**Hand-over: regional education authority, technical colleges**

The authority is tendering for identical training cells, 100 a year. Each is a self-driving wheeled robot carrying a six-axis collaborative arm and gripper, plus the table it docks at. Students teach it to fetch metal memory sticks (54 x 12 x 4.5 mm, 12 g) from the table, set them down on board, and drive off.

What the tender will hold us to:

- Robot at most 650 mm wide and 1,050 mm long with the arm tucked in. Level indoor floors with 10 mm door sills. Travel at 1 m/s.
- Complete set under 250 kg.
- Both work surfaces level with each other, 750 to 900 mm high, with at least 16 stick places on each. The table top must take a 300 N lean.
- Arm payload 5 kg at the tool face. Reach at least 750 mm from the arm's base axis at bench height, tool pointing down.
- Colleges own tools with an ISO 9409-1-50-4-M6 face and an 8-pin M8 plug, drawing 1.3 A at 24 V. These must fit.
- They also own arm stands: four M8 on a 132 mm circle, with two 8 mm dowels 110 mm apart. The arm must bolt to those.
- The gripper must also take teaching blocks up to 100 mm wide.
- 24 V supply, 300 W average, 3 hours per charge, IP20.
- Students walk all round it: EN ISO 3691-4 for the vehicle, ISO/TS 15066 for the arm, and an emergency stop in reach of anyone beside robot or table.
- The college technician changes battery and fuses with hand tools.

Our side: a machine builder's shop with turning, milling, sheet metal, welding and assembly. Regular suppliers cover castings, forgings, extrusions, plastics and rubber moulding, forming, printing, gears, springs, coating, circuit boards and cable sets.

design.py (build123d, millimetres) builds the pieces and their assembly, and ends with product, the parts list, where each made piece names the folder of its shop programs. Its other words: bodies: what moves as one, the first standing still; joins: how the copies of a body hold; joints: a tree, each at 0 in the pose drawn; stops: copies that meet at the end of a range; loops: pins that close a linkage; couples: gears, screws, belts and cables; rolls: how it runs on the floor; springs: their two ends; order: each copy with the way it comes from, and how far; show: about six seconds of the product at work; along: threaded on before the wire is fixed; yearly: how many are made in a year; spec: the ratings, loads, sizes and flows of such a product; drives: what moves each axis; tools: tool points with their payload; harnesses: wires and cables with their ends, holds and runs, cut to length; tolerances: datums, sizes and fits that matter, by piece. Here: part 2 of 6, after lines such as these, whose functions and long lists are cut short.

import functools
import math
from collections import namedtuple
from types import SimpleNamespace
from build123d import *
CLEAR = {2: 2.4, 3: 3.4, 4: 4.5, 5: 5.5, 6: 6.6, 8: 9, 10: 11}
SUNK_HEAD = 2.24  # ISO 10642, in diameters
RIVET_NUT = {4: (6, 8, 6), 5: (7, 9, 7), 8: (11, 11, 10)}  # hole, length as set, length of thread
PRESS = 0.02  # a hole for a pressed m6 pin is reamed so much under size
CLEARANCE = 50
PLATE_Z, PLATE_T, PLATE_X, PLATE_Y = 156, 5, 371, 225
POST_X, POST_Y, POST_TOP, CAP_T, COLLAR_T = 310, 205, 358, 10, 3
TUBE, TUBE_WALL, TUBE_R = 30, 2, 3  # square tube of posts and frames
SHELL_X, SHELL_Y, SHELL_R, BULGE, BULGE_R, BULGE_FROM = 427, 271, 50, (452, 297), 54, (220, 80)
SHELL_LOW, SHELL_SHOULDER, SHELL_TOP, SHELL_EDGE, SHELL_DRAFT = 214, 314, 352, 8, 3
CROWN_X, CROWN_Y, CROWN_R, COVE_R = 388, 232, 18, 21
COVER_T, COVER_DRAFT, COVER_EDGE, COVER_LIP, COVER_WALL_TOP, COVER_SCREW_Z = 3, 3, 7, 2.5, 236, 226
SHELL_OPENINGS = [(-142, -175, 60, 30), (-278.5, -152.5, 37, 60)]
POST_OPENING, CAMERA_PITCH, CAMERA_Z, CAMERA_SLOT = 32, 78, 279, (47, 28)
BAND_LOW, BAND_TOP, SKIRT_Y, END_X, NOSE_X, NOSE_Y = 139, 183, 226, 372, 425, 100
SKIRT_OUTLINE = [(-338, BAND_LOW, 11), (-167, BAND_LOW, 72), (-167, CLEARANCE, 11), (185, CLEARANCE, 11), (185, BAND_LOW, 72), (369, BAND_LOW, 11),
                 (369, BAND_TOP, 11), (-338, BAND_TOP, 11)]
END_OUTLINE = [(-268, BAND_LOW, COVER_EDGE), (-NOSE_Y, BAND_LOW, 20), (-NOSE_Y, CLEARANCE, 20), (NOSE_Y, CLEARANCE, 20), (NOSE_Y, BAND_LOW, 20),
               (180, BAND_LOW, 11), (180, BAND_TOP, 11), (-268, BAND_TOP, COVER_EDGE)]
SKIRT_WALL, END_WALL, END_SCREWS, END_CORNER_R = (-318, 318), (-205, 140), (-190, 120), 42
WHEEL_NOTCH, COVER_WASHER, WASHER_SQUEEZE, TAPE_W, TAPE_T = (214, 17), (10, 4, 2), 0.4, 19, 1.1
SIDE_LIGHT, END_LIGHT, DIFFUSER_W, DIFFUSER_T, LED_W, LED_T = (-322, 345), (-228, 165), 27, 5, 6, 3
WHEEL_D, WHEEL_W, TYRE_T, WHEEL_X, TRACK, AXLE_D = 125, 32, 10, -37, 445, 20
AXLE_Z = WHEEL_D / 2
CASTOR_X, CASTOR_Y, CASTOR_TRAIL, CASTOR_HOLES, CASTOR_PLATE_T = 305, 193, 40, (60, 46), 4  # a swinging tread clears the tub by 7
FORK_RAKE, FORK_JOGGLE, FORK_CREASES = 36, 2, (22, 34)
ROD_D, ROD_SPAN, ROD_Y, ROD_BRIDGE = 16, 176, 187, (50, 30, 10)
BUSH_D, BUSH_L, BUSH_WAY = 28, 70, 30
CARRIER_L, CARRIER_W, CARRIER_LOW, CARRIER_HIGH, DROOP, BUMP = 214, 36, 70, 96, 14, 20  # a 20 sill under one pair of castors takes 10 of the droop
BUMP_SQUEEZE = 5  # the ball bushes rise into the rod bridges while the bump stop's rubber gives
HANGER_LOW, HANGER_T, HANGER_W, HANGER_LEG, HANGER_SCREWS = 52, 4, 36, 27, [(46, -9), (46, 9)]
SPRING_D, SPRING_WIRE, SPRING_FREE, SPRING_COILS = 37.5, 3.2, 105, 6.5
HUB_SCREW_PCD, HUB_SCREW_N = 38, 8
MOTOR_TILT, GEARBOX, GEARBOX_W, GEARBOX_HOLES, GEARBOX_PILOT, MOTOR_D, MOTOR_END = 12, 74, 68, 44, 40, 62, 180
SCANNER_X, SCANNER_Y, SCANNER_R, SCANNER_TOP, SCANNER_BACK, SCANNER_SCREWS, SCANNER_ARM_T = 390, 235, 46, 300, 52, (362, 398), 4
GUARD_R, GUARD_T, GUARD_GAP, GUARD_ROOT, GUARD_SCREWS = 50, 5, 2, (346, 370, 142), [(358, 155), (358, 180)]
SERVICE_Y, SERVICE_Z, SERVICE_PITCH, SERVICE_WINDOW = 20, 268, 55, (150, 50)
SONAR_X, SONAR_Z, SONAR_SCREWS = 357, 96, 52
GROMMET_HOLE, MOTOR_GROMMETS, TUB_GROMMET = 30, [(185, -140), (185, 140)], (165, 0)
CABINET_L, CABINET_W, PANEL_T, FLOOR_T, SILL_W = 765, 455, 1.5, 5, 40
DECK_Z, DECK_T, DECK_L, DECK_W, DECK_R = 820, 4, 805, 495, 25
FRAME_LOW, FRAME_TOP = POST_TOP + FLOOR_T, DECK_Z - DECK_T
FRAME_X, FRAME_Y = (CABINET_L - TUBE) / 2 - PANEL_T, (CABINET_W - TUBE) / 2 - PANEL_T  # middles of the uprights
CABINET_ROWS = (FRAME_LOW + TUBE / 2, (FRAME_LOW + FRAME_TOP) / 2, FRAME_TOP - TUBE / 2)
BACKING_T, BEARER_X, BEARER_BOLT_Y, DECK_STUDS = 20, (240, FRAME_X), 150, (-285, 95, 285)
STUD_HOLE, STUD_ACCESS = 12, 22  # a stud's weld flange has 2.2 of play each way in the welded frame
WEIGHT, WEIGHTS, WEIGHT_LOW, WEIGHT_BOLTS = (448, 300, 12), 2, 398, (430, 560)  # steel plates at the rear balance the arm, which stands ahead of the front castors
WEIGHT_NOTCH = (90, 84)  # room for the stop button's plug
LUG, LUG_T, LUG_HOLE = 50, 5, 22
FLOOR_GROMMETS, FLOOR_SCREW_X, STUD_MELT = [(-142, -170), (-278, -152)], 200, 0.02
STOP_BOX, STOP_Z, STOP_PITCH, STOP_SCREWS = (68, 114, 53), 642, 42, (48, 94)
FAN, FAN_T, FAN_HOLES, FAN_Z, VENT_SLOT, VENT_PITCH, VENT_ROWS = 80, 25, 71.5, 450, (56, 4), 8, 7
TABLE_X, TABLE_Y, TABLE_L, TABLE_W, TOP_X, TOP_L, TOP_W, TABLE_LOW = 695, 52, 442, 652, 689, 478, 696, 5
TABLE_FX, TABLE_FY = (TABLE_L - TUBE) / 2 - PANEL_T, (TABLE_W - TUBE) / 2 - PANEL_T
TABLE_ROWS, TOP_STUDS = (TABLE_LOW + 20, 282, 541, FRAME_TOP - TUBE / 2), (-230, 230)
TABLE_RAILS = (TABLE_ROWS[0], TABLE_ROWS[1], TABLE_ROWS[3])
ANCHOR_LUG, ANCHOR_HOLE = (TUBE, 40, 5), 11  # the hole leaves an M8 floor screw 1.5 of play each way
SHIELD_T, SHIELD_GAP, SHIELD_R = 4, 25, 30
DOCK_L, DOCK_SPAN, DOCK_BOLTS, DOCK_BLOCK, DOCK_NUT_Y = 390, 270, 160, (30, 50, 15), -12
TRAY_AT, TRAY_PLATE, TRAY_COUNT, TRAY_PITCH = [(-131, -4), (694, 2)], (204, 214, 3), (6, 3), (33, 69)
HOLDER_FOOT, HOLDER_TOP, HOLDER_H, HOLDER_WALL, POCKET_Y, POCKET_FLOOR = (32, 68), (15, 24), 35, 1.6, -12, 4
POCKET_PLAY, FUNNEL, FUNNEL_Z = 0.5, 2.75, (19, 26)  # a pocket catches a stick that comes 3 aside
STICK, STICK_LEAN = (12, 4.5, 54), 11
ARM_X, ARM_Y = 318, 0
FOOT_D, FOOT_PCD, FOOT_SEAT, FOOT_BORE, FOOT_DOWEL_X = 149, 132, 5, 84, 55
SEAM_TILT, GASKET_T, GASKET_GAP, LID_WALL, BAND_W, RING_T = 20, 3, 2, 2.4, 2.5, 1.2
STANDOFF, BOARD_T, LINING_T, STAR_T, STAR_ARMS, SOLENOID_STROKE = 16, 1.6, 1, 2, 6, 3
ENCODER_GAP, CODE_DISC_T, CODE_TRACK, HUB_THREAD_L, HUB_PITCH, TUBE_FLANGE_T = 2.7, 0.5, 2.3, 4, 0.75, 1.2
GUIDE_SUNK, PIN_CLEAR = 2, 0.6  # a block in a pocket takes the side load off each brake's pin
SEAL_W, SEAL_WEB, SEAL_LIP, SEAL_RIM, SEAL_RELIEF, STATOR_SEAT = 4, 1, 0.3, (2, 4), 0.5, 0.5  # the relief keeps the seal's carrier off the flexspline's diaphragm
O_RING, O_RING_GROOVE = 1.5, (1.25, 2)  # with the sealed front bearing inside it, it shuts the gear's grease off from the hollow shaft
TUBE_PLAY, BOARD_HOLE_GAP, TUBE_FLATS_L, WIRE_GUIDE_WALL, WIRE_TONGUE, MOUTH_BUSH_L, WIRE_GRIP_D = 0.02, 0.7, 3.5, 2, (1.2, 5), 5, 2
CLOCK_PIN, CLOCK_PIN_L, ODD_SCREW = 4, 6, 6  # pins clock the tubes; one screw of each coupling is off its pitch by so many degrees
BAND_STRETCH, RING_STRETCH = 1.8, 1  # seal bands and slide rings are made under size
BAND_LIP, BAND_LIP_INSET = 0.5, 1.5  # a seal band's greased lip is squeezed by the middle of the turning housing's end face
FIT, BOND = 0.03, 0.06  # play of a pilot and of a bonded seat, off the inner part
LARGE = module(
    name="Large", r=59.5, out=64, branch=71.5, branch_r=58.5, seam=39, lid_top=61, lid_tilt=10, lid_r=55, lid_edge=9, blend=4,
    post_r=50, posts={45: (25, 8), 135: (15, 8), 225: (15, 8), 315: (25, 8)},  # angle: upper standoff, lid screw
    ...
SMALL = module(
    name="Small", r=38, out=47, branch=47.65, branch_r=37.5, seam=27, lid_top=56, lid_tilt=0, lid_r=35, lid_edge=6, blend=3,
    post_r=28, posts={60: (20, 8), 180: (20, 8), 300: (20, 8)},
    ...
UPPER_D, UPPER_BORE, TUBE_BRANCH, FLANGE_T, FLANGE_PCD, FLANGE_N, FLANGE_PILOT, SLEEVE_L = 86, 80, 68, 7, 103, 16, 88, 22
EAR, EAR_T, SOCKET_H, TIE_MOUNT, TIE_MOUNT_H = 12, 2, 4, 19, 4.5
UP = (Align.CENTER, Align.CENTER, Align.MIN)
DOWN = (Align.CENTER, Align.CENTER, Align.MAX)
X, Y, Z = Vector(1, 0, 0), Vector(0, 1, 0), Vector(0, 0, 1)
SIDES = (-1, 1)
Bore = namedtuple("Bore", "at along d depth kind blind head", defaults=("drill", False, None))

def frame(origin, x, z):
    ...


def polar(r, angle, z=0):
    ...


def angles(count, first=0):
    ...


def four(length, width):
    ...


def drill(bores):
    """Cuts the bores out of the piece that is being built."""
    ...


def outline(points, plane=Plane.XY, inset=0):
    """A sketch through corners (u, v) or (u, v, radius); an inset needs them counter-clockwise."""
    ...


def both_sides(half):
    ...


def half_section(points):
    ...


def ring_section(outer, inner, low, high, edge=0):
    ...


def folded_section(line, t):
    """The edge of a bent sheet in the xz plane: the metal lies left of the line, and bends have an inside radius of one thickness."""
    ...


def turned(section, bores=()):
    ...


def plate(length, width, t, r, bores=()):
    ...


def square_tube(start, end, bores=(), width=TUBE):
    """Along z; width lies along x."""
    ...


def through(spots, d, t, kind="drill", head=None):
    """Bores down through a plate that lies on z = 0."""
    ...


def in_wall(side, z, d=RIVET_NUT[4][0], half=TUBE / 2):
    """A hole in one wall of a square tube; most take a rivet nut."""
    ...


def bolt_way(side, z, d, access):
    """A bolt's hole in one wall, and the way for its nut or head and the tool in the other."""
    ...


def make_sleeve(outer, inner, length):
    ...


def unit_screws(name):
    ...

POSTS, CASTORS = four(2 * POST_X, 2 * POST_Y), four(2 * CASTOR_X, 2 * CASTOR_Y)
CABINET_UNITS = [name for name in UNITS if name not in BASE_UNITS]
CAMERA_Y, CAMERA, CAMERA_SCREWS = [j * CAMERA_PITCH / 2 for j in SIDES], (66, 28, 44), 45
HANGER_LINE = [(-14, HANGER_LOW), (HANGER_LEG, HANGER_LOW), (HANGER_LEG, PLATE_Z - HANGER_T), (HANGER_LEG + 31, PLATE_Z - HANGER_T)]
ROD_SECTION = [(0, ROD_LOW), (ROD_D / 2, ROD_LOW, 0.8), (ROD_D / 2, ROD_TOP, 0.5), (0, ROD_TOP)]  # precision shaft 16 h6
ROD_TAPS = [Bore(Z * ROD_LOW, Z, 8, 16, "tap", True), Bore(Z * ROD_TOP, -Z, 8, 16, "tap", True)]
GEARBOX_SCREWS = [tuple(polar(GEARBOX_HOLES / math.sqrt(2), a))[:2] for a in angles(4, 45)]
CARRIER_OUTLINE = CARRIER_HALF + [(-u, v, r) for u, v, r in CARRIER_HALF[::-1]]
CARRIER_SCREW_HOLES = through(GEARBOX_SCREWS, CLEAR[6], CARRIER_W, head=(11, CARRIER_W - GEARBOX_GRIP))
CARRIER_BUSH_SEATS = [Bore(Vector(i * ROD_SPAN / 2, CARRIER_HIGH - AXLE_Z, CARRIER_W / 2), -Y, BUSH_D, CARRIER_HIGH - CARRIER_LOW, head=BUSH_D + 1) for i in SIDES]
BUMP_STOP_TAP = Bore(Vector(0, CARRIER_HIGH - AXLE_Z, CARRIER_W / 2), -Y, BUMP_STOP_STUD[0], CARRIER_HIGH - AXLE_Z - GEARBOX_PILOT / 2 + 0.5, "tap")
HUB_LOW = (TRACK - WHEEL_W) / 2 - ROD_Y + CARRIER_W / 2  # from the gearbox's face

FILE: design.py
HUB_R = WHEEL_D / 2 - TYRE_T
RIB_R, RIB_W = HUB_R + 2, 10  # a knurled rib keys the tyre to the hub
HUB_RIM = [(HUB_R, 0), (HUB_R, (WHEEL_W - RIB_W) / 2), (RIB_R, (WHEEL_W - RIB_W) / 2), (RIB_R, (WHEEL_W + RIB_W) / 2), (HUB_R, (WHEEL_W + RIB_W) / 2),
           (HUB_R, WHEEL_W)]
HUB_SECTION = [(AXLE_D / 2, 0, 0.5), *HUB_RIM, (HUB_R - 6, WHEEL_W), (HUB_R - 12, WHEEL_W - 6), (AXLE_D / 2, WHEEL_W - 6, 0.5)]
HUB_CAP_T, HUB_SCREWS = 4, [tuple(polar(HUB_SCREW_PCD / 2, a))[:2] for a in angles(HUB_SCREW_N, 180 / HUB_SCREW_N)]
HUB_CAP_SECTION = [(CLEAR[6] / 2, 0), (25, 0), (25, HUB_CAP_T, 1.5), (CLEAR[6] / 2, HUB_CAP_T)]
HUB_TAPS, HUB_CAP_HOLES = [Bore(Vector(x, y, WHEEL_W - 6), -Z, 3, 8, "tap", True) for x, y in HUB_SCREWS], through(HUB_SCREWS, CLEAR[3], HUB_CAP_T)
WHEEL_KEY, KEYWAY_TO = (6, 20), 12.8  # DIN 6885 for a 20 shaft


def make_rod_hanger():
    with BuildPart() as piece:
        extrude(folded_section(HANGER_LINE, HANGER_T), HANGER_W / 2, both=True)
        drill([Bore(Z * HANGER_LOW, Z, CLEAR[8], HANGER_T)] + [Bore(Vector(x, y, PLATE_Z), -Z, 6, HANGER_T) for x, y in HANGER_SCREWS])
    return piece.part


def make_rod_bridge():
    """It is welded over a ball bush's way through the chassis plate, and holds the rod's upper end."""
    blank = plate(*ROD_BRIDGE, 3, through([(0, 0)], CLEAR[8], ROD_BRIDGE[2]))
    with BuildPart() as piece:
        add(blank)
        Box(BUSH_WAY, ROD_BRIDGE[1], BUMP_SQUEEZE, align=UP, mode=Mode.SUBTRACT)
    return piece.part


def make_guide_rod():
    return turned(ROD_SECTION, ROD_TAPS)


def make_wheel_spring():
    return make_sleeve(SPRING_D, SPRING_D - 2 * SPRING_WIRE, PLATE_Z - CARRIER_HIGH)


def make_wheel_carrier():
    """z runs outward along the axle from the gearbox's face, y is up."""
    with BuildPart() as piece:
        extrude(outline(CARRIER_OUTLINE), CARRIER_W, dir=Z)
        Hole(GEARBOX_PILOT / 2)
        drill(CARRIER_SCREW_HOLES + CARRIER_BUSH_SEATS + [BUMP_STOP_TAP])
    return piece.part


def make_wheel_hub():
    with BuildPart() as piece:
        revolve(half_section(HUB_SECTION), Axis.Z)
        Box(KEYWAY_TO, WHEEL_KEY[0], WHEEL_W, align=(Align.MIN, Align.CENTER, Align.MIN), mode=Mode.SUBTRACT)
        drill(HUB_TAPS)
    return piece.part


def make_tyre():
    with BuildPart() as piece:
        with BuildSketch(Plane.XZ) as tread:
            with BuildLine():
                crown = ThreePointArc((AXLE_Z - 1.5, 0), (AXLE_Z, WHEEL_W / 2), (AXLE_Z - 1.5, WHEEL_W))
                Polyline(crown @ 1, *HUB_RIM[::-1], crown @ 0)
            make_face()
            fillet(tread.vertices().group_by(Axis.X)[-1], 2)
        revolve(axis=Axis.Z)
    return piece.part


def make_hub_cap():
    return turned(HUB_CAP_SECTION, HUB_CAP_HOLES)


def motor_plane(side):
    """The end face of a wheel motor, which points forward and a little up."""
    way = polar(1, 90 + side * (90 - MOTOR_TILT))
    return Plane(way * MOTOR_END - Z * (GEARBOX_W / 2), x_dir=Z, z_dir=way)


def make_gearmotor(side):
    with BuildPart() as piece:
        with BuildSketch():
            RectangleRounded(GEARBOX, GEARBOX, 12, rotation=-side * MOTOR_TILT)
        extrude(amount=-GEARBOX_W)
        Cylinder((GEARBOX_PILOT - FIT) / 2, 3, align=UP)
        with Locations(motor_plane(side)):
            Cylinder(MOTOR_D / 2, MOTOR_END - GEARBOX / 2 + 1, align=DOWN)
        Cylinder(12.6, 80, mode=Mode.SUBTRACT)
        drill([Bore(Vector(x, y), -Z, 6, 12) for x, y in GEARBOX_SCREWS])
    return piece.part


KEY_SEAT = Plane((AXLE_D / 2 - 3.5, 0, HUB_LOW + 12.5), x_dir=Z, z_dir=X)


def make_gearmotor_shaft():
    end = HUB_LOW + WHEEL_W - 7
    with BuildPart() as piece:
        revolve(half_section([(0, -39.8), (12.5, -39.8), (12.5, HUB_LOW), (AXLE_D / 2 - 0.01, HUB_LOW), (AXLE_D / 2 - 0.01, end, 0.8), (0, end)]), Axis.Z)
        with BuildSketch(KEY_SEAT):
            SlotOverall(WHEEL_KEY[1], WHEEL_KEY[0] - FIT)  # P9
        extrude(amount=WHEEL_KEY[0], mode=Mode.SUBTRACT)
        drill([Bore(Z * end, -Z, 6, 16)])
    return piece.part


def make_wheel_key():
    with BuildPart() as piece:
        with BuildSketch():
            SlotOverall(WHEEL_KEY[1], WHEEL_KEY[0])
        extrude(amount=WHEEL_KEY[0])
    return piece.part


# ================================================================ base: castors and sensors
def make_castor_plate():
    low = PLATE_Z - CASTOR_PLATE_T
    with BuildPart() as piece:
        with BuildSketch(Plane.XY.offset(low)):
            RectangleRounded(CASTOR_HOLES[0] + 18, CASTOR_HOLES[1] + 18, 9)
            with GridLocations(*CASTOR_HOLES, 2, 2):
                Circle(CLEAR[8] / 2, mode=Mode.SUBTRACT)
        extrude(amount=CASTOR_PLATE_T)
        revolve(half_section([(0, low - 18), (8, low - 18), (8, low - 6), (29, low - 6, 2), (29, low), (0, low)]), Axis.Z)  # ball race and king pin
    return piece.part


def make_castor_fork():
    top, inside = PLATE_Z - CASTOR_PLATE_T - 6.1, WHEEL_W / 2 + 1.5
    with BuildPart() as piece:
        extrude(outline([(-22, top - 4), (-22, 122, 20), (-CASTOR_TRAIL - 20, AXLE_Z - 3, 10), (-CASTOR_TRAIL + 2, AXLE_Z - 21, 10), (22, 118, 20),
                         (22, top - 4)], Plane.XZ), inside + 3 + FORK_JOGGLE, both=True)
        leg = Plane((-CASTOR_TRAIL, 0, AXLE_Z), x_dir=Y, z_dir=X.rotate(Axis.Y, FORK_RAKE))  # both legs are joggled in toward the wheel
        extrude(outline(both_sides([(inside + 3, -30), (inside + 3, FORK_CREASES[0]), (inside + 3 + FORK_JOGGLE, FORK_CREASES[1]), (inside + 3 + FORK_JOGGLE, 130)]), leg),
                80, both=True, mode=Mode.INTERSECT)
        Box(200, 2 * inside, top - 13, align=UP, mode=Mode.SUBTRACT)
        revolve(half_section([(0, top - 13), (30, top - 13, 2), (30, top, 2), (0, top)]), Axis.Z)
        with Locations((0, 0, top)):
            Hole(8.05, 13)
        with BuildSketch(Plane.XZ), Locations((-CASTOR_TRAIL, AXLE_Z)):  # axle bolt
            Circle(6)
        extrude(amount=inside, both=True)
        for j in SIDES:
            with BuildSketch(Plane.XZ.offset(j * (inside + 3))), Locations((-CASTOR_TRAIL, AXLE_Z)):
                RegularPolygon(7.5, 6)
            extrude(amount=j * 5)
    return piece.part


TREAD_SEAT = [(HUB_R + 3, WHEEL_W / 2), (HUB_R + 3, 8), (HUB_R + 5, 8)]


def make_castor_wheel():
    half = [(6.05, WHEEL_W / 2 + 1.3), (16, WHEEL_W / 2 + 1.3), (20, 13), (40, 13), (43, 9), (47, 9), (49, WHEEL_W / 2), *TREAD_SEAT]
    return turned([(r, -z) for r, z in half] + half[::-1])


def make_castor_tread():
    with BuildPart() as piece:
        revolve(outline([*[(r, -z) for r, z in TREAD_SEAT[::-1]], (AXLE_Z, -WHEEL_W / 2, 6), (AXLE_Z, WHEEL_W / 2, 6), *TREAD_SEAT], Plane.XZ), Axis.Z)
    return piece.part


SCANNER_AT = Pos(SCANNER_X, SCANNER_Y) * Rot(0, 0, 45)
SCANNER_TAPS = [Bore((SCANNER_AT.inverse() * Pos(x, POST_Y, SCANNER_TOP)).position, -Z, 4, 9, "tap") for x in SCANNER_SCREWS]
SCANNER_SOCKET = Vector(-SCANNER_BACK - SOCKET_H, -10, 262)


def make_scanner():
    """It hangs head down and looks along its x, through the slot under the shell."""
    with BuildPart() as piece:
        revolve(half_section([(0, PLATE_Z + GUARD_GAP), (SCANNER_R, PLATE_Z + GUARD_GAP), (SCANNER_R, 176), (35, 206), (SCANNER_R, 210),
                              (SCANNER_R, SCANNER_TOP), (0, SCANNER_TOP)]), Axis.Z)
        extrude(outline([(-SCANNER_BACK, -50, 5), (-2, -45), (-2, 45), (-SCANNER_BACK, 50, 5)], Plane.XY.offset(SHELL_LOW)), SCANNER_TOP - SHELL_LOW, dir=Z)
        with Locations(Plane(SCANNER_SOCKET, z_dir=X)):
            Cylinder(8, SOCKET_H, align=UP)
        drill(SCANNER_TAPS)
    return piece.part


CAMERA_TAPS = [Bore(X * (i * CAMERA_SCREWS / 2), Z, 3, 7, "tap") for i in SIDES]


def make_depth_camera():
    with BuildPart() as piece:
        with BuildSketch():
            SlotOverall(*CAMERA[:2])
        extrude(amount=CAMERA[2])
        with Locations((0, 0, CAMERA[2])), GridLocations(14, 0, 3, 1):  # two lenses and the projector
            Hole(5, 1)
        drill(CAMERA_TAPS)
    return piece.part


def make_sonar():
    with BuildPart() as piece:
        with BuildSketch():
            RectangleRounded(SONAR_SCREWS + 10, 20, 3)
        extrude(amount=5)
        with GridLocations(22, 0, 2, 1):
            Cylinder(8, 10, align=UP)
        with GridLocations(SONAR_SCREWS, 0, 2, 1):
            Hole(CLEAR[3] / 2)
    return piece.part


# ================================================================ base: vacuum-formed covers
SHELL_HALF = [(SHELL_X, -SHELL_Y, SHELL_R), (SHELL_X, BULGE_FROM[1], 1400), (*BULGE, BULGE_R), (BULGE_FROM[0], SHELL_Y, 1400)]
SHELL_OUTLINE = SHELL_HALF + [(-x, -y, r) for x, y, r in SHELL_HALF]
SHELL_WINDOWS = SHELL_OPENINGS + [(x, y, POST_OPENING, POST_OPENING) for x, y in POSTS]


@functools.cache
def shell_body(inset):
    """The shell's outside, or with an inset the room in it."""
    with BuildPart() as body:
        extrude(outline(SHELL_OUTLINE, Plane.XY.offset(SHELL_LOW), inset), SHELL_SHOULDER - SHELL_LOW - inset, dir=Z)
        draft(body.faces().filter_by(Plane.XY, reverse=True), Plane.XY.offset(SHELL_LOW), SHELL_DRAFT)
        fillet(body.edges().group_by(Axis.Z)[-1], SHELL_EDGE - inset)
        with BuildSketch(Plane.XY.offset(SHELL_SHOULDER - inset)):
            RectangleRounded(2 * (CROWN_X + 2 - inset), 2 * (CROWN_Y + 2 - inset), CROWN_R - inset)
        extrude(amount=SHELL_TOP - SHELL_SHOULDER, taper=5)
        shoulder = body.faces().filter_by(Plane.XY).sort_by(Axis.Z)[1]
        fillet(shoulder.inner_wires()[0].edges(), COVE_R + inset)
        fillet(body.edges().group_by(Axis.Z)[-1], SHELL_EDGE - inset)
    return body.part


def make_top_shell():
    outside, room = shell_body(0), shell_body(COVER_T)
    with BuildPart() as piece:
        add(outside)
        add(room, mode=Mode.SUBTRACT)
        with BuildSketch(Plane.XY.offset(SHELL_TOP)):
            for x, y, length, width in SHELL_WINDOWS:
                with Locations((x, y)):
                    RectangleRounded(length, width, 3)
        extrude(amount=-2 * COVER_T, mode=Mode.SUBTRACT)
        with BuildSketch(Plane.YZ.offset(SHELL_X + 5)), Locations(*[(y, CAMERA_Z) for y in CAMERA_Y]):
            SlotOverall(*CAMERA_SLOT)
        extrude(amount=-15, mode=Mode.SUBTRACT)
        with BuildSketch(Plane.YZ.offset(-SHELL_X - 5)), Locations((-SERVICE_Y, SERVICE_Z)):
            RectangleRounded(*SERVICE_WINDOW, 12)
        extrude(amount=15, mode=Mode.SUBTRACT)
    return piece.part


COVERS = {"side": (SKIRT_OUTLINE, SHELL_Y - SKIRT_Y, SKIRT_WALL, (-POST_X, POST_X)), "end": (END_OUTLINE, NOSE_X - END_X, END_WALL, END_SCREWS)}


@functools.cache
def cover_body(which, inset):
    """A lower cover, drawn out along z from its back; y is up."""
    corners, depth = COVERS[which][:2]
    left, lean = corners[0][0], math.tan(math.radians(COVER_DRAFT))
    with BuildPart() as body:
        extrude(outline([(u - 20 * (which == "end" and u == left), v, r) for u, v, r in corners], inset=inset), depth - inset, dir=Z)
        draft(body.faces().filter_by(Plane.XY, reverse=True), Plane.XY, COVER_DRAFT)
        if which == "end":  # the corner without a scanner is round in plan
            extrude(outline([(left - 10 * lean, -10), (300, -10), (300, depth), (left + depth * lean, depth, END_CORNER_R)], Plane.XZ, inset), 300, both=True,
                    mode=Mode.INTERSECT)
        front = body.faces().filter_by(lambda f: abs(f.normal_at().Y) < 1e-6 and (f.normal_at().Z > 0.5 or which == "end" and f.center().X < left + 10))
        fillet([edge for f in front for edge in f.edges() if edge.center().Z > 1 and sum(edge in other.edges() for other in front) == 1], COVER_EDGE - inset)
    return body.part


def cover_flange(which):
    """The trim line: a narrow lip all round, and the back wall of the scanners' slot."""
    corners, _, (left, right), _ = COVERS[which]
    top = COVER_WALL_TOP - COVER_LIP
    wall = [(right - COVER_LIP, BAND_TOP, 6), (right - COVER_LIP, top, 3), (left + COVER_LIP, top, 3), (left + COVER_LIP, BAND_TOP, 6)]
    return outline(corners[:-1] + wall + corners[-1:], inset=-COVER_LIP)


def cover_holes(which):
    return [Bore(Vector(u, COVER_SCREW_Z), Z, CLEAR[4], COVER_T) for u in COVERS[which][3]]


def lower_cover(which):
    outside, room = cover_body(which, 0), cover_body(which, COVER_T)
    with BuildPart() as piece:
        extrude(cover_flange(which), COVER_T, dir=Z)
        add(outside)
        add(room, mode=Mode.SUBTRACT)
        drill(cover_holes(which))
        if which == "side":  # the drive wheel passes the bottom, on either side of the base
            with Locations((0, CLEARANCE)):
                Box(WHEEL_NOTCH[0], 20, WHEEL_NOTCH[1], align=UP, mode=Mode.SUBTRACT)
    return piece.part


def make_side_skirt():
    return lower_cover("side")


def make_end_cover():
    return lower_cover("end")


def make_side_diffuser():
    return plate(SIDE_LIGHT[1] - SIDE_LIGHT[0], DIFFUSER_W, DIFFUSER_T, 8)


def make_end_diffuser():
    return plate(END_LIGHT[1] - END_LIGHT[0], DIFFUSER_W, DIFFUSER_T, 8)


def make_foam_tape(light):
    return plate(light[1] - light[0] - 20, TAPE_W, TAPE_T, 1)


def make_led_strip(wall):
    return plate(wall[1] - wall[0], LED_W, LED_T, 0.5)


RAIL_L, CROSS_L = 2 * FRAME_X - TUBE, 2 * FRAME_Y - TUBE
SILL_Y = FRAME_Y + (TUBE - SILL_W) / 2
UPRIGHT_BORES = [in_wall(side, z) for side in (X, Y) for z in CABINET_ROWS] + [in_wall(side, z, RIVET_NUT[8][0]) for side in (-X, -Y) for z in WEIGHT_BOLTS]
WEIGHT_SCREWS = [(j * FRAME_Y, z - WEIGHT_LOW - WEIGHT[1] / 2) for j in SIDES for z in WEIGHT_BOLTS]
FLOOR_SCREWS = four(2 * FLOOR_SCREW_X, 2 * SILL_Y)
SILL_BORES = ([in_wall(X, 0, half=SILL_W / 2)] + [in_wall(-Y, i * FLOOR_SCREW_X) for i in SIDES]
              + [Bore(Vector(POST_Y - SILL_Y, j * TUBE / 2, i * POST_X), Y * -j, d, TUBE_WALL) for i in SIDES for j, d in ((1, 22), (-1, 12))])
TOP_RAIL_BORES = [in_wall(X, 0)] + [b for z in DECK_STUDS for b in bolt_way(Y, z, STUD_HOLE, STUD_ACCESS)]
BEARER_BORES = [b for j in SIDES for b in bolt_way(Y, j * BEARER_BOLT_Y, 10, 22)]
FOOT_BOLTS = [tuple(polar(FOOT_PCD / 2, a))[:2] for a in angles(4, 45)]
FOOT_DOWELS = [(0, j * FOOT_DOWEL_X) for j in SIDES]
BACKING_X = sum(BEARER_X) / 2
BACKING_BOLTS = [(x, j * BEARER_BOLT_Y) for x in BEARER_X for j in SIDES]
ARM_CABLE_HOLE, ARM_CABLE_EDGE = 30, 1.5


def shifted(spots, x, y):
    return [(u + x, v + y) for u, v in spots]


BACKING_BORES = (through(shifted(FOOT_BOLTS, ARM_X - BACKING_X, ARM_Y), 8, BACKING_T, "tap") + through(shifted(FOOT_DOWELS, ARM_X - BACKING_X, ARM_Y),
        8 - PRESS, BACKING_T, "ream")
                 + through(shifted(BACKING_BOLTS, -BACKING_X, 0), CLEAR[8], BACKING_T, head=(15, 9)))
FLOOR_TAPS = through([spot for name in CABINET_UNITS for spot in unit_screws(name)], 4, FLOOR_T, "tap")
TRAY_SCREWS = four(3 * TRAY_PITCH[0], 2 * TRAY_PITCH[1])
SIDE_PANEL_SCREWS = [(i * FRAME_X, z) for i in (-1, 0, 1) for z in CABINET_ROWS if i or z != CABINET_ROWS[1]]
END_PANEL_SCREWS = [(j * FRAME_Y, z) for j in SIDES for z in CABINET_ROWS]


def make_cabinet_upright():
    return square_tube(FRAME_LOW, FRAME_TOP, UPRIGHT_BORES)


def make_cabinet_sill():
    return square_tube(-RAIL_L / 2, RAIL_L / 2, SILL_BORES, SILL_W)


def make_cabinet_top_rail():
    return square_tube(-RAIL_L / 2, RAIL_L / 2, TOP_RAIL_BORES)


def make_cabinet_cross_rail():
    return square_tube(-CROSS_L / 2, CROSS_L / 2)


def make_arm_bearer():
    return square_tube(-CROSS_L / 2, CROSS_L / 2, BEARER_BORES)


def make_bearer_post():
    """It takes the rear bearer's whole end, and carries its load down to the sill."""
    return square_tube(FRAME_LOW + TUBE, FRAME_TOP - TUBE)


def make_lifting_lug():
    """With the side panels off, two 20 bars go through the four lugs and take the hoist's slings, 330 N at a lug."""
    with BuildPart() as piece:
        extrude(outline([(0, 0), (0, -LUG), (LUG, -LUG, LUG / 2), (LUG, 0)]), LUG_T, dir=Z)
        chamfer(piece.edges().filter_by(Axis.Z).sort_by_distance((0, 0, 0))[0], 6)  # it clears the frame's weld
        with Locations((LUG / 2, -LUG / 2)):
            Hole(LUG_HOLE / 2)
    return piece.part


def make_counterweight():
    with BuildPart() as piece:
        with BuildSketch():
            RectangleRounded(*WEIGHT[:2], 6)
            with Locations(*[(u + math.copysign(12, u), v) for u, v in WEIGHT_SCREWS]):  # open slots take up the welded frame's width
                SlotCenterToCenter(26, 10, mode=Mode.SUBTRACT)
            with Locations((0, WEIGHT[1] / 2)):
                RectangleRounded(WEIGHT_NOTCH[0], 2 * WEIGHT_NOTCH[1], 15, mode=Mode.SUBTRACT)
        extrude(amount=WEIGHT[2])
    return piece.part


def backing_blank():
    return plate(BEARER_X[1] - BEARER_X[0] + TUBE - 2, CROSS_L - 8, BACKING_T, 6, through([(ARM_X - BACKING_X, ARM_Y)], ARM_CABLE_HOLE, BACKING_T))


def make_backing_plate():
    blank = backing_blank()
    with BuildPart() as piece:
        add(blank)
        chamfer(piece.edges().filter_by(lambda e: e.is_closed), ARM_CABLE_EDGE)  # both mouths of the cable's hole
        drill(BACKING_BORES)
    return piece.part


def make_cabinet_floor():
    return plate(CABINET_L, CABINET_W, FLOOR_T, 3, FLOOR_TAPS + through(FLOOR_SCREWS, 5.5, FLOOR_T) + through(POSTS, 12, FLOOR_T)
                 + through(FLOOR_GROMMETS, GROMMET_HOLE, FLOOR_T))


def make_deck():
    holes = through(shifted(FOOT_BOLTS + FOOT_DOWELS, ARM_X, ARM_Y), CLEAR[8], DECK_T) + through([(ARM_X, ARM_Y)], ARM_CABLE_HOLE + 4, DECK_T)
    return plate(DECK_L, DECK_W, DECK_T, DECK_R, holes + through(shifted(TRAY_SCREWS, *TRAY_AT[0]), CLEAR[4], DECK_T))


def panel(width, low, screws, vent=False, holes=(), t=PANEL_T, shift=0, left_r=2):
    """An upright sheet: x across, y the height above the floor, z outward."""
    with BuildPart() as piece:
        with BuildSketch():
            with Locations((shift, (low + FRAME_TOP) / 2)):
                Rectangle(width, FRAME_TOP - low - 1)
            fillet(vertices().group_by(Axis.X)[0], left_r)
            fillet(vertices().group_by(Axis.X)[-1], 2)
            if vent:
                with Locations((0, FAN_Z)), GridLocations(0, VENT_PITCH, 1, VENT_ROWS):
                    SlotOverall(*VENT_SLOT, mode=Mode.SUBTRACT)
        extrude(amount=t)
        drill(through(screws, 5.5, t) + list(holes))
    return piece.part


def make_cabinet_side_panel():
    return panel(CABINET_L, FRAME_LOW, SIDE_PANEL_SCREWS)


def make_cabinet_front_panel():
    return panel(CABINET_W - 2 * PANEL_T - 1, FRAME_LOW, END_PANEL_SCREWS, True, through(shifted(four(FAN_HOLES, FAN_HOLES), 0, FAN_Z), CLEAR[4], PANEL_T))


def make_cabinet_rear_panel():
    return panel(CABINET_W - 2 * PANEL_T - 1, FRAME_LOW, END_PANEL_SCREWS, True, through(shifted(four(*STOP_SCREWS), 0, STOP_Z), CLEAR[4], PANEL_T)
                 + through([(0, STOP_Z)], 22, PANEL_T))


STOP_TAPS = [Bore(Vector(x, y), Z, 4, 9, "tap") for x, y in four(*STOP_SCREWS)]
FAN_BORES = [Bore(Vector(x, y), Z, 4.3, FAN_T) for x, y in four(FAN_HOLES, FAN_HOLES)]


def make_stop_box():
    with BuildPart() as piece:
        with BuildSketch():
            RectangleRounded(*STOP_BOX[:2], 7)
        extrude(amount=STOP_BOX[2])
        fillet(piece.edges().group_by(Axis.Z)[-1], 3)
        Cylinder(8, SOCKET_H, align=DOWN)  # socket, through the panel
        drill(STOP_TAPS + [Bore(Vector(0, j * STOP_PITCH / 2, STOP_BOX[2]), -Z, 22.1, depth) for j, depth in ((-1, 24), (1, 10))])
    return piece.part


def make_stop_button():
    return turned([(0, -20), (11, -20), (11, 8), (15, 8), (15, 18), (18, 22), (17, 34, 3), (0, 35)])


def make_reset_button():
    return turned([(0, -10), (11, -10), (11, 0), (14.5, 0), (14.5, 5, 1.5), (11, 5), (11, 4), (0, 4)])


def make_fan():
    with BuildPart() as piece:
        with BuildSketch():
            RectangleRounded(FAN, FAN, 4)
            Circle(FAN / 2 - 2, mode=Mode.SUBTRACT)
            Circle(16)
            with PolarLocations(FAN / 3, 7):
                Rectangle(26, 2, rotation=20)
        extrude(amount=FAN_T)
        drill(FAN_BORES)
    return piece.part


SHORT_L, LONG_L = 2 * TABLE_FX - TUBE, 2 * TABLE_FY - TUBE
LEG_BORES = [in_wall(side, z) for side in (X, Y) for z in TABLE_ROWS]
SHORT_RAIL_BORES = [in_wall(X, 0)]
DOCK_SCREWS = [(TABLE_Y + j * DOCK_BOLTS / 2, TABLE_ROWS[1]) for j in SIDES]
LONG_RAIL_BORES = [in_wall(X, 0)] + [b for z in TOP_STUDS for b in bolt_way(Y, z, STUD_HOLE, STUD_ACCESS)]
DOCK_RAIL_BORES = [in_wall(X, -u, RIVET_NUT[5][0]) for u, _ in DOCK_SCREWS]
TABLE_SIDE_SCREWS = [(i * TABLE_FX, z) for i in SIDES for z in TABLE_ROWS] + [(0, z) for z in TABLE_RAILS]
TABLE_END_SCREWS = [(j * TABLE_FY, z) for j in SIDES for z in TABLE_ROWS] + [(0, TABLE_ROWS[3])]
SIDE_SHIELD_SCREWS, END_SHIELD_SCREWS = ([(u, z) for u, z in spots if u and z in TABLE_ROWS[1::2]] for spots in (TABLE_SIDE_SCREWS, TABLE_END_SCREWS))
SIDE_SHIELD_SCREWS.append((0, TABLE_ROWS[1]))
DOCK_BAR_BORES = [b for j in SIDES for b in bolt_way(-X, j * DOCK_BOLTS / 2, 6, 11) + bolt_way(Y, j * DOCK_SPAN / 2 + DOCK_NUT_Y, CLEAR[8], 15)]
DOCK_BLOCK_BORES = through([(0, DOCK_NUT_Y)], CLEAR[8], DOCK_BLOCK[2]) + [Bore(Vector(-DOCK_BLOCK[0] / 2, 0, DOCK_BLOCK[2] / 2), X, 4, 12, "tap", True)]


def make_table_leg():
    return square_tube(TABLE_LOW, FRAME_TOP, LEG_BORES)


def make_table_short_rail():
    return square_tube(-SHORT_L / 2, SHORT_L / 2, SHORT_RAIL_BORES)


def make_table_long_rail():
    return square_tube(-LONG_L / 2, LONG_L / 2, LONG_RAIL_BORES)


def make_table_dock_rail():
    return square_tube(-LONG_L / 2, LONG_L / 2, DOCK_RAIL_BORES)


def make_tube_plug():
    with BuildPart() as piece:
        with BuildSketch():
            RectangleRounded(TUBE, TUBE, TUBE_R)
        extrude(amount=TABLE_LOW)
        with BuildSketch():
            RectangleRounded(TUBE - 2 * TUBE_WALL, TUBE - 2 * TUBE_WALL, 2)
        extrude(amount=TABLE_LOW + 12)
    return piece.part


def make_anchor_lug():
    """Welded to a leg's foot, inside the panels. When someone leans on the table, its floor screw pulls with 160 N."""
    return plate(*ANCHOR_LUG, TUBE_R, through([(0, 0)], ANCHOR_HOLE, ANCHOR_LUG[2]))


def make_table_top():
    return plate(TOP_L, TOP_W, DECK_T, DECK_R, through(shifted(TRAY_SCREWS, TRAY_AT[1][0] - TOP_X, TRAY_AT[1][1] - TABLE_Y), CLEAR[4], DECK_T))


def make_table_side_panel():
    return panel(TABLE_L, TABLE_LOW, TABLE_SIDE_SCREWS)


def make_table_end_panel():
    return panel(TABLE_W - 2 * PANEL_T - 1, TABLE_LOW, TABLE_END_SCREWS)


def make_table_dock_panel():
    return panel(TABLE_W - 2 * PANEL_T - 1, TABLE_LOW, TABLE_END_SCREWS, holes=through(DOCK_SCREWS, 7, PANEL_T))


def make_side_shield():
    return panel(TABLE_L + SHIELD_GAP + SHIELD_T, TABLE_LOW, SIDE_SHIELD_SCREWS, t=SHIELD_T, shift=(SHIELD_GAP + SHIELD_T) / 2, left_r=SHIELD_R)


def make_end_shield():
    return panel(TABLE_W + 2 * SHIELD_GAP - 1, TABLE_LOW, END_SHIELD_SCREWS, t=SHIELD_T)


def make_dock_bar():
    return square_tube(-DOCK_L / 2, DOCK_L / 2, DOCK_BAR_BORES)


def make_dock_block():
    with BuildPart() as piece:
        Box(*DOCK_BLOCK, align=UP)
        drill(DOCK_BLOCK_BORES)
    return piece.part


def make_tray_plate():
    return plate(*TRAY_PLATE, 3, through(TRAY_SCREWS, CLEAR[4], TRAY_PLATE[2]))


def holder_body(inset):
    with BuildPart() as body:
        for (length, width), z in ((HOLDER_FOOT, 0), (HOLDER_TOP, HOLDER_H - inset)):
            with BuildSketch(Plane.XY.offset(z)):
                RectangleRounded(length - 2 * inset, width - 2 * inset, 5 - inset)
        loft()
    return body.part


def pocket_section(wall):
    """The pocket flares, so that a stick finds its way in and leans to either side."""
    low, high = STICK[0] / 2 + 0.3 + wall, STICK[0] / 2 + 0.3 + wall + HOLDER_H * math.tan(math.radians(STICK_LEAN))
    floor = 0 if wall else POCKET_FLOOR
    return outline([(-low, floor), (low, floor), (high, floor + HOLDER_H), (-high, floor + HOLDER_H)], Plane.XZ.offset(-POCKET_Y))


def pocket_body(wall):
    """Across the stick it is a slot under a funnel."""
    slot = STICK[1] / 2 + POCKET_PLAY + wall
    across = both_sides([(slot, -1), (slot, FUNNEL_Z[0] - wall / 4), (slot + FUNNEL, FUNNEL_Z[1] - wall / 4), (slot + FUNNEL, 2 * HOLDER_H)])
    with BuildPart() as body:
        extrude(pocket_section(wall), HOLDER_H, both=True)
        extrude(outline(shifted(across, POCKET_Y, 0), Plane.YZ), HOLDER_H, both=True, mode=Mode.INTERSECT)
    return body.part

def make_tray():
    outside, inside, pocket, lining = holder_body(0), holder_body(HOLDER_WALL), pocket_body(0), pocket_body(HOLDER_WALL)
    with BuildPart() as room:
        add(inside)
        add(lining, mode=Mode.SUBTRACT)
    with BuildPart() as holder:
        add(outside)
        Box(*TRAY_PITCH, HOLDER_WALL, align=UP)
        chamfer(holder.edges().filter_by(Axis.Z), 4)
        add(room.part, mode=Mode.SUBTRACT)
        add(pocket, mode=Mode.SUBTRACT)
    with BuildPart() as piece:
        with GridLocations(*TRAY_PITCH, *TRAY_COUNT):
            add(holder.part)
        with Locations(*TRAY_SCREWS):  # screw bosses
            Cylinder(4, HOLDER_H - 1, align=UP)
            Cylinder(1.4, 12, align=UP, mode=Mode.SUBTRACT)
    return piece.part


def make_stick():
    with BuildPart() as piece:
        extrude(outline([(-STICK[0] / 2, 0), (STICK[0] / 2, 0), (STICK[0] / 2, STICK[2], 5), (-STICK[0] / 2, STICK[2], 5)], Plane.XZ), STICK[1] / 2, both=True)
        with Locations(Plane.XZ * Pos(0, STICK[2] - 7)):  # eye
            Hole(3.5)
    return piece.part


# ================================================================ arm: couplings
# A spigot goes into a socket; countersunk screws pass through both from the side, and a slide ring hides their heads.
# Their frame has the socket's end face at z = 0 and the socket below it.
HEAD_SUNK = 0.3


def radial_angles(m):
    """One screw is off the pitch, so that a coupling goes together in one position only."""
    first, *others = angles(m.radial, 180 / m.radial)
    return [first + ODD_SCREW, *others]


def socket_bores(m, at):
    r = m.branch_r - RING_T
    planes = [Plane(at * Plane(polar(r, a, -m.socket / 2), z_dir=polar(-1, a)).location) for a in radial_angles(m)]
    return [Bore(p.origin, p.z_dir, m.screw + 0.2, r - m.spigot_d / 2 + 0.5, head=SUNK_HEAD * m.screw + 2 * HEAD_SUNK) for p in planes]


def spigot_taps(m, z):
    return [Bore(polar(m.spigot_d / 2, a, z - m.socket / 2), polar(-1, a), m.screw, (m.spigot_d - m.cavity_d) / 2 + 0.3, "tap", m is LARGE)
            for a in radial_angles(m)]


def cut_socket(m, at):
    axis = Axis.Z.located(at)
    revolve(at * half_section([(0, -m.socket), (m.spigot_d / 2, -m.socket), (m.spigot_d / 2, 0), (0, 0)]), axis, mode=Mode.SUBTRACT)
    revolve(at * half_section(ring_section(2 * m.branch_r + 6, 2 * (m.branch_r - RING_T), -m.socket, 0)), axis, mode=Mode.SUBTRACT)
    drill(socket_bores(m, at))


def slide_ring_section(m):
    return ring_section(2 * m.branch_r, 2 * (m.branch_r - RING_T) - RING_STRETCH, 0.1 - m.socket, 0)


def slide_ring(m):
    """An endless rubber ring, which grips its seat and is slid aside to reach the screws."""
    return turned(slide_ring_section(m))


def collar_r(m):
    return m.branch_r - 2.5


def seal_band(m):
    inner, outer, body, lip = collar_r(m) - BAND_STRETCH / 2, m.branch_r + 0.6, BAND_W - BAND_LIP, BAND_W + BAND_LIP
    root = outer - BAND_LIP_INSET
    return turned([(inner, 0), (outer, 0), (outer, body), (root, body), (root - 0.5, lip), (root - 0.8, lip), (root - 1.4, body), (inner, body)])


# ================================================================ arm: housings and lids
def slanted(z, tilt):
    """A plane through the axis at z that rises toward the branch."""
    return Plane(Pos(0, 0, z) * Rot(0, -tilt, 0))


def branch_face(branch):
    return frame((branch, 0, 0), -Z, X)


def guide_place(m):
    return Rot(0, 0, m.brake_angle) * Pos(m.star_r[1] + PIN_CLEAR + m.guide[0] / 2, 0, m.bulkhead_top - GUIDE_SUNK)


def guide_outline(m, play=0):
    with BuildSketch() as sketch:
        SlotOverall(m.guide[1] - play, m.guide[0] - play, rotation=90)
    return sketch.sketch


def brake_place(m):
    return Rot(0, 0, m.brake_angle) * Pos(m.star_r[1] + 1 + m.guide[0] + m.solenoid[0] / 2, 0, m.bulkhead_top)


@functools.cache
def tee(size, branch, stock=0):
    """The outside of a housing, with so much machining stock on its three ends."""
    m = {"Large": LARGE, "Small": SMALL}[size]
    with BuildPart() as body:
        Cylinder(m.r, 4 * m.r, rotation=(0, 0, 180))
        with Locations(frame((0, 0, 0), Y, X)):
            Cylinder(m.branch_r, branch + stock, align=UP)
        fillet(body.edges().filter_by(GeomType.BSPLINE), m.blend)
        split(bisect_by=Plane.XY.offset(m.mouth - stock))
        split(bisect_by=slanted(m.seam + stock, SEAM_TILT), keep=Keep.BOTTOM)
    return body.part


def barrel_section(m):
    """The machined inside, from the gear's seat past stator and rear bearing to the room under the lid."""
    seat = m.bearing[1] / 2
    return [(0, m.mouth), (m.gear_d / 2 + 0.5, m.mouth), (m.gear_d / 2, m.mouth + 0.5), (m.gear_d / 2, m.gear_seat), (m.carrier_d / 2, m.gear_seat, 0.5),
            (m.carrier_d / 2, m.carrier_stop), (m.stator_d / 2, m.carrier_stop), (m.stator_d / 2, STATOR_SEAT), (m.stator_d / 2 - m.rim, STATOR_SEAT),
            (m.stator_d / 2 - m.rim, m.bulkhead), (seat, m.bulkhead, 0.5), (seat, m.bulkhead + m.bearing[2]), (seat - 1.5, m.bulkhead + m.bearing[2]),
            (seat - 1.5, m.bulkhead_top),
            (m.room_r, m.bulkhead_top), (m.room_r, 2 * m.r), (0, 2 * m.r)]


def branch_room(m, beyond=0):
    """The cored way for the wires, from the branch up past the stator."""
    with BuildPart() as room:
        wall, ledge = m.stator_d / 2 + 4.5, m.gear_seat + 3 * m.screw + 2
        with Locations(branch_face(m.branch + beyond)):
            Cylinder(m.branch_room_r, m.branch + beyond - 0.56 * wall, align=DOWN)
        revolve(outline([(0, -m.out), (m.r - 0.5, -m.out), (m.r - 0.5, ledge, 2), (wall, ledge, 3), (wall, m.bulkhead_top + 2), (0, m.bulkhead_top + 2)],
                        Plane.YZ), Axis.Z, mode=Mode.SUBTRACT)
        with Locations(*[polar(m.post_r, a, m.bulkhead_top + 2) for a in m.posts]):  # bosses of the standoffs
            Cylinder(5, m.out, align=DOWN, mode=Mode.SUBTRACT)
    return room.part


def gear_taps(m):
    return [Bore(polar(m.gear_pcd / 2, a, m.gear_seat), Z, m.screw, m.gear_screw - m.ring_l + 1.2, "tap", True) for a in angles(m.gear_n, 180 / m.gear_n)]


def solenoid_taps(m):
    return [Bore((brake_place(m) * Pos(2, j * m.ears / 2)).position, -Z, 2, 4.8, "tap", True) for j in SIDES]


def bulkhead_bores(m):
    return ([Bore(polar(m.post_r, a, m.bulkhead_top), -Z, 3, 7, "tap", True) for a in m.posts] + solenoid_taps(m)
            + [Bore((guide_place(m) * Pos(0, j * m.guide_screws / 2)).position, -Z, m.guide_screw[0], m.bulkhead_top - GUIDE_SUNK - m.bulkhead, "tap") for j in SIDES]
            + [Bore(polar(m.lead_r, m.lead_angle, m.bulkhead_top), -Z, m.lead_d, m.bulkhead_top - m.bulkhead + 1, "drill", True)])


FLANGE_SPOTS = [polar(FLANGE_PCD / 2, a) for a in angles(FLANGE_N, 180 / FLANGE_N)]
FLANGE_TAPS = [Bore((branch_face(TUBE_BRANCH) * Pos(p)).position, -X, 4, 8.2, "tap", True) for p in FLANGE_SPOTS]
FLANGE_PILOT_L, FLANGE_PIN, FLANGE_PIN_L = 3, polar(FLANGE_PCD / 2, 0), 10
FLANGE_PIN_SEAT = [Bore((branch_face(TUBE_BRANCH) * Pos(FLANGE_PIN)).position, -X, CLOCK_PIN - PRESS, FLANGE_PIN_L / 2 + 1, "ream", True)]


def housing(m, for_tube=False):
    outside, way, pocket = tee(m.name, TUBE_BRANCH if for_tube else m.branch), branch_room(m), guide_place(m) * guide_outline(m)
    with BuildPart() as piece:
        add(outside)
        add(way, mode=Mode.SUBTRACT)
        revolve(Rot(0, 0, 180) * half_section(barrel_section(m)), Axis.Z, mode=Mode.SUBTRACT)
        extrude(pocket, GUIDE_SUNK, dir=Z, mode=Mode.SUBTRACT)
        drill(gear_taps(m) + bulkhead_bores(m))
        if for_tube:
            drill(FLANGE_TAPS + FLANGE_PIN_SEAT + [Bore(X * TUBE_BRANCH, -X, FLANGE_PILOT, FLANGE_PILOT_L + 1)])
        else:
            cut_socket(m, branch_face(m.branch))
    return piece.part


def oval(plane, r, tilt):
    """What a round of radius r about the joint's axis leaves on a slanted plane."""
    with BuildSketch(plane) as sketch:
        Ellipse(r / math.cos(math.radians(tilt)), r)
    return sketch.sketch


def lid_rim(m):
    return slanted(m.seam + GASKET_GAP / math.cos(math.radians(SEAM_TILT)), SEAM_TILT)


def lid_posts(m):
    """For each lid screw: its angle, the top of its standoff, the seat of its head and its length."""
    return [(a, top := m.board + BOARD_T + standoff, top + length - 5.6, length) for a, (standoff, length) in m.posts.items()]


def lid_body(m, inset):
    with BuildPart() as body:
        loft([oval(lid_rim(m).offset(-1 - inset), m.r + 0.6 - inset, SEAM_TILT), oval(slanted(m.lid_top - inset, m.lid_tilt), m.lid_r - inset, m.lid_tilt)],
             ruled=True)
        fillet(body.faces().filter_by(GeomType.PLANE).sort_by(Axis.Z)[-1].edges(), m.lid_edge - inset)
    return body.part


def lid_outside(m):
    body = lid_body(m, 0)
    with BuildPart() as outside:
        add(body)
        split(bisect_by=Plane.YZ.offset(0.05 - m.r))  # a flat for the gate
        for a, top, seat, _ in lid_posts(m):
            at = Pos(polar(m.post_r, a))
            revolve(at * half_section([(0, top), (1.7, top), (1.85, seat), (3, seat), (3.3, seat + 12), (0, seat + 12)]), Axis.Z.located(at),
                    mode=Mode.SUBTRACT)
    return outside.part


def lid_room(m):
    body = lid_body(m, LID_WALL)
    with BuildPart() as room:
        add(body)
        for a, top, _, _ in lid_posts(m):  # screw bosses, run into the wall
            with BuildSketch(Plane.XY.offset(top)), Locations(polar(m.post_r + 8, a)):
                SlotCenterToCenter(16, 8.6, rotation=a)
            extrude(amount=20, taper=-1.5, mode=Mode.SUBTRACT)
    return room.part


def lid(m):
    outside, room = lid_outside(m), lid_room(m)
    with BuildPart() as piece:
        add(outside)
        add(room, mode=Mode.SUBTRACT)
        split(bisect_by=lid_rim(m))
    return piece.part


def lid_gasket(m):
    with BuildPart() as piece:
        extrude(oval(Plane.XY, m.r, SEAM_TILT), GASKET_T)
        extrude(oval(Plane.XY, m.room_r, SEAM_TILT), GASKET_T, mode=Mode.SUBTRACT)
    return piece.part


# ================================================================ arm: inside a joint
def tube_boss_d(m):
    return m.wire_tube[0] + 4


def output_section(m, boss=True):
    """A boss in its cavity takes the wire tube's pilot and thread."""
    end, spigot, top = -m.out - m.spigot, (m.spigot_d - FIT) / 2, m.gear_face + m.boss
    floor = [(tube_boss_d(m) / 2, m.tube_end), (tube_boss_d(m) / 2, m.flange_floor), (m.cavity_d / 2, m.flange_floor)] if boss else [(m.cavity_d / 2, m.tube_end)]
    return [(m.tube_thread / 2, m.tube_end), *floor, (m.cavity_d / 2, end, 0.5), (spigot, end, 0.6), (spigot, -m.out), (collar_r(m), -m.out),
            (collar_r(m), -m.out + 2, 0.3), (m.spline_d / 2, -m.out + 2), (m.spline_d / 2, m.gear_face), ((m.pilot_d - FIT) / 2, m.gear_face),
            ((m.pilot_d - FIT) / 2, top, 0.5), (m.bearing[1] / 2, top, 0.4), (m.bearing[1] / 2, m.washer_seat),
            (m.wire_tube[0] / 2, m.washer_seat, 0.3), (m.wire_tube[0] / 2, m.tube_seat), (m.tube_thread / 2, m.tube_seat)]


def o_ring_groove(m):
    depth, width = O_RING_GROOVE
    return m.bearing[1] + 2 * depth, m.bearing[1] - 1, m.o_ring - width / 2, m.o_ring + width / 2


def output_flange(m):
    with BuildPart() as piece:
        revolve(half_section(output_section(m)), Axis.Z)
        revolve(half_section(ring_section(*o_ring_groove(m))), Axis.Z, mode=Mode.SUBTRACT)
        drill(output_holes(m) + spigot_taps(m, -m.out))
    return piece.part


def make_o_ring(m):
    with BuildPart() as piece:
        Torus((m.bearing[1] + O_RING) / 2, O_RING / 2)
    return piece.part


def output_holes(m):
    return [Bore(polar(m.spline_pcd / 2, a, m.gear_face), -Z, CLEAR[m.screw], m.web) for a in angles(m.spline_n)]


def cam_z(m):
    return m.gear_face + m.boss + 1


def shaft_section(m):
    journal, cam, rotor, shoulder = m.journal / 2, m.cam_seat / 2, (m.rotor_bore - BOND) / 2, m.bearing[0] / 2 + 1
    tail, seat_end = (m.bearing[0] - FIT) / 2, m.bulkhead + m.bearing[2]
    return [(m.shaft_bore / 2, m.front_bearing, 0.3), (journal, m.front_bearing, 0.4), (journal, m.gear_face + m.boss), (cam, m.gear_face + m.boss, 0.3),
            (cam, cam_z(m) + m.cam_l),
            (m.collar_d / 2, cam_z(m) + m.cam_l, 0.7), (m.collar_d / 2, m.stack_low), (rotor, m.stack_low), (rotor, 1, 0.2), (shoulder, 1), (shoulder, m.bulkhead),
            (journal, m.bulkhead),
            (journal, seat_end), (tail, seat_end + 0.5), (tail, m.hub_seat), (m.hub_thread / 2, m.hub_seat), (m.hub_thread / 2, m.shaft_top, 0.4),
            (m.shaft_bore / 2, m.shaft_top, 0.3)]


def clip_groove(m):
    """DIN 471; the disc springs press the clip against its lower flank."""
    return m.clip, m.clip + m.clip_t + 0.1


def thread_relief(m):
    """DIN 76-B, so that the hub runs up to its shoulder."""
    return m.hub_thread - 1.2, m.hub_seat, m.hub_seat + 1.6


def key_flat_z(m):
    return m.clip + m.clip_t / 2


def motor_shaft(m):
    with BuildPart() as piece:
        revolve(half_section(shaft_section(m)), Axis.Z)
        revolve(half_section(ring_section(m.collar_d, m.clip_groove, *clip_groove(m))), Axis.Z, mode=Mode.SUBTRACT)
        revolve(half_section(ring_section(m.collar_d, *thread_relief(m))), Axis.Z, mode=Mode.SUBTRACT)
        with Locations((m.key_flat, 0, key_flat_z(m))):  # the flat that drives the friction washers
            Box(m.collar_d, m.collar_d, m.collar_d, align=(Align.MIN, Align.CENTER, Align.MIN), mode=Mode.SUBTRACT)
    return piece.part


def friction_washer(m):
    with BuildPart() as piece:
        with BuildSketch():
            Circle(m.star_r[0])
        extrude(amount=LINING_T)
        with BuildSketch():
            Circle(m.bearing[0] / 2 + 0.1)
            split(bisect_by=Plane.YZ.offset(m.key_flat + 0.1), keep=Keep.BOTTOM)
        extrude(amount=LINING_T, mode=Mode.SUBTRACT)
    return piece.part


def seal_carrier_section(m):
    """A wall between gear and motor. It is pressed on to a shoulder of its own, and stays clear of the stator's stack and of the flexspline."""
    outer, rim, web, hub, way = m.carrier_d / 2 + PRESS, m.stator_d / 2, m.seal_seat, m.seal_d / 2 + 2, m.collar_d / 2 + 1
    return [(m.seal_d / 2, web - SEAL_W, 0.4), (hub, web - SEAL_W, 0.4), (hub, web), (outer, web, 0.2), (outer, m.carrier_stop, 0.4), (rim, m.carrier_stop, 0.2),
            (rim, web + SEAL_WEB), (way, web + SEAL_WEB), (way, web), (m.seal_d / 2, web)]


def make_shaft_seal(m):
    """Its lip faces the gear."""
    outer, shaft = m.seal_d / 2 + 0.05, m.collar_d / 2
    return turned([(shaft + 0.6, 0), (shaft + 0.6, -1.2), (shaft - SEAL_LIP / 2, 1 - SEAL_W), (shaft - SEAL_LIP / 2, 0.5 - SEAL_W), (shaft + 0.7, 0.5 - SEAL_W),
                   (shaft + 1.5, -1.2), (outer - 1.2, -1.2), (outer - 1.2, -SEAL_W), (outer, -SEAL_W), (outer, 0, 0.3)])


def wire_tube_section(m):
    """It is screwed into the output flange, where a pilot centres it, and carries the output's code disc on a flange. Its neck runs in the wire guide."""
    outer, bore, thread, neck = (m.wire_tube[0] - TUBE_PLAY) / 2, m.wire_tube[1] / 2, m.tube_thread / 2, m.tube_neck / 2
    rim, under = m.encoder_d[2] / 2 - 0.5, m.code_seat - TUBE_FLANGE_T
    return [(bore, m.tube_end, 0.3), (thread, m.tube_end, 0.4), (thread, m.tube_seat), (outer, m.tube_seat, 0.2), (outer, under), (rim, under),
            (rim, m.code_seat), (neck, m.code_seat), (neck, m.tube_top, 0.3), (bore, m.tube_top, 0.8)]


def tube_flats(m):
    """The width over the spanner's flats."""
    return m.tube_neck - 1


def wire_tube(m):
    with BuildPart() as piece:
        revolve(half_section(wire_tube_section(m)), Axis.Z)
        with Locations((0, 0, m.tube_top)), GridLocations(0, tube_flats(m) + 4, 1, 2):
            Box(m.tube_neck, 4, TUBE_FLATS_L, align=DOWN, mode=Mode.SUBTRACT)
    return piece.part
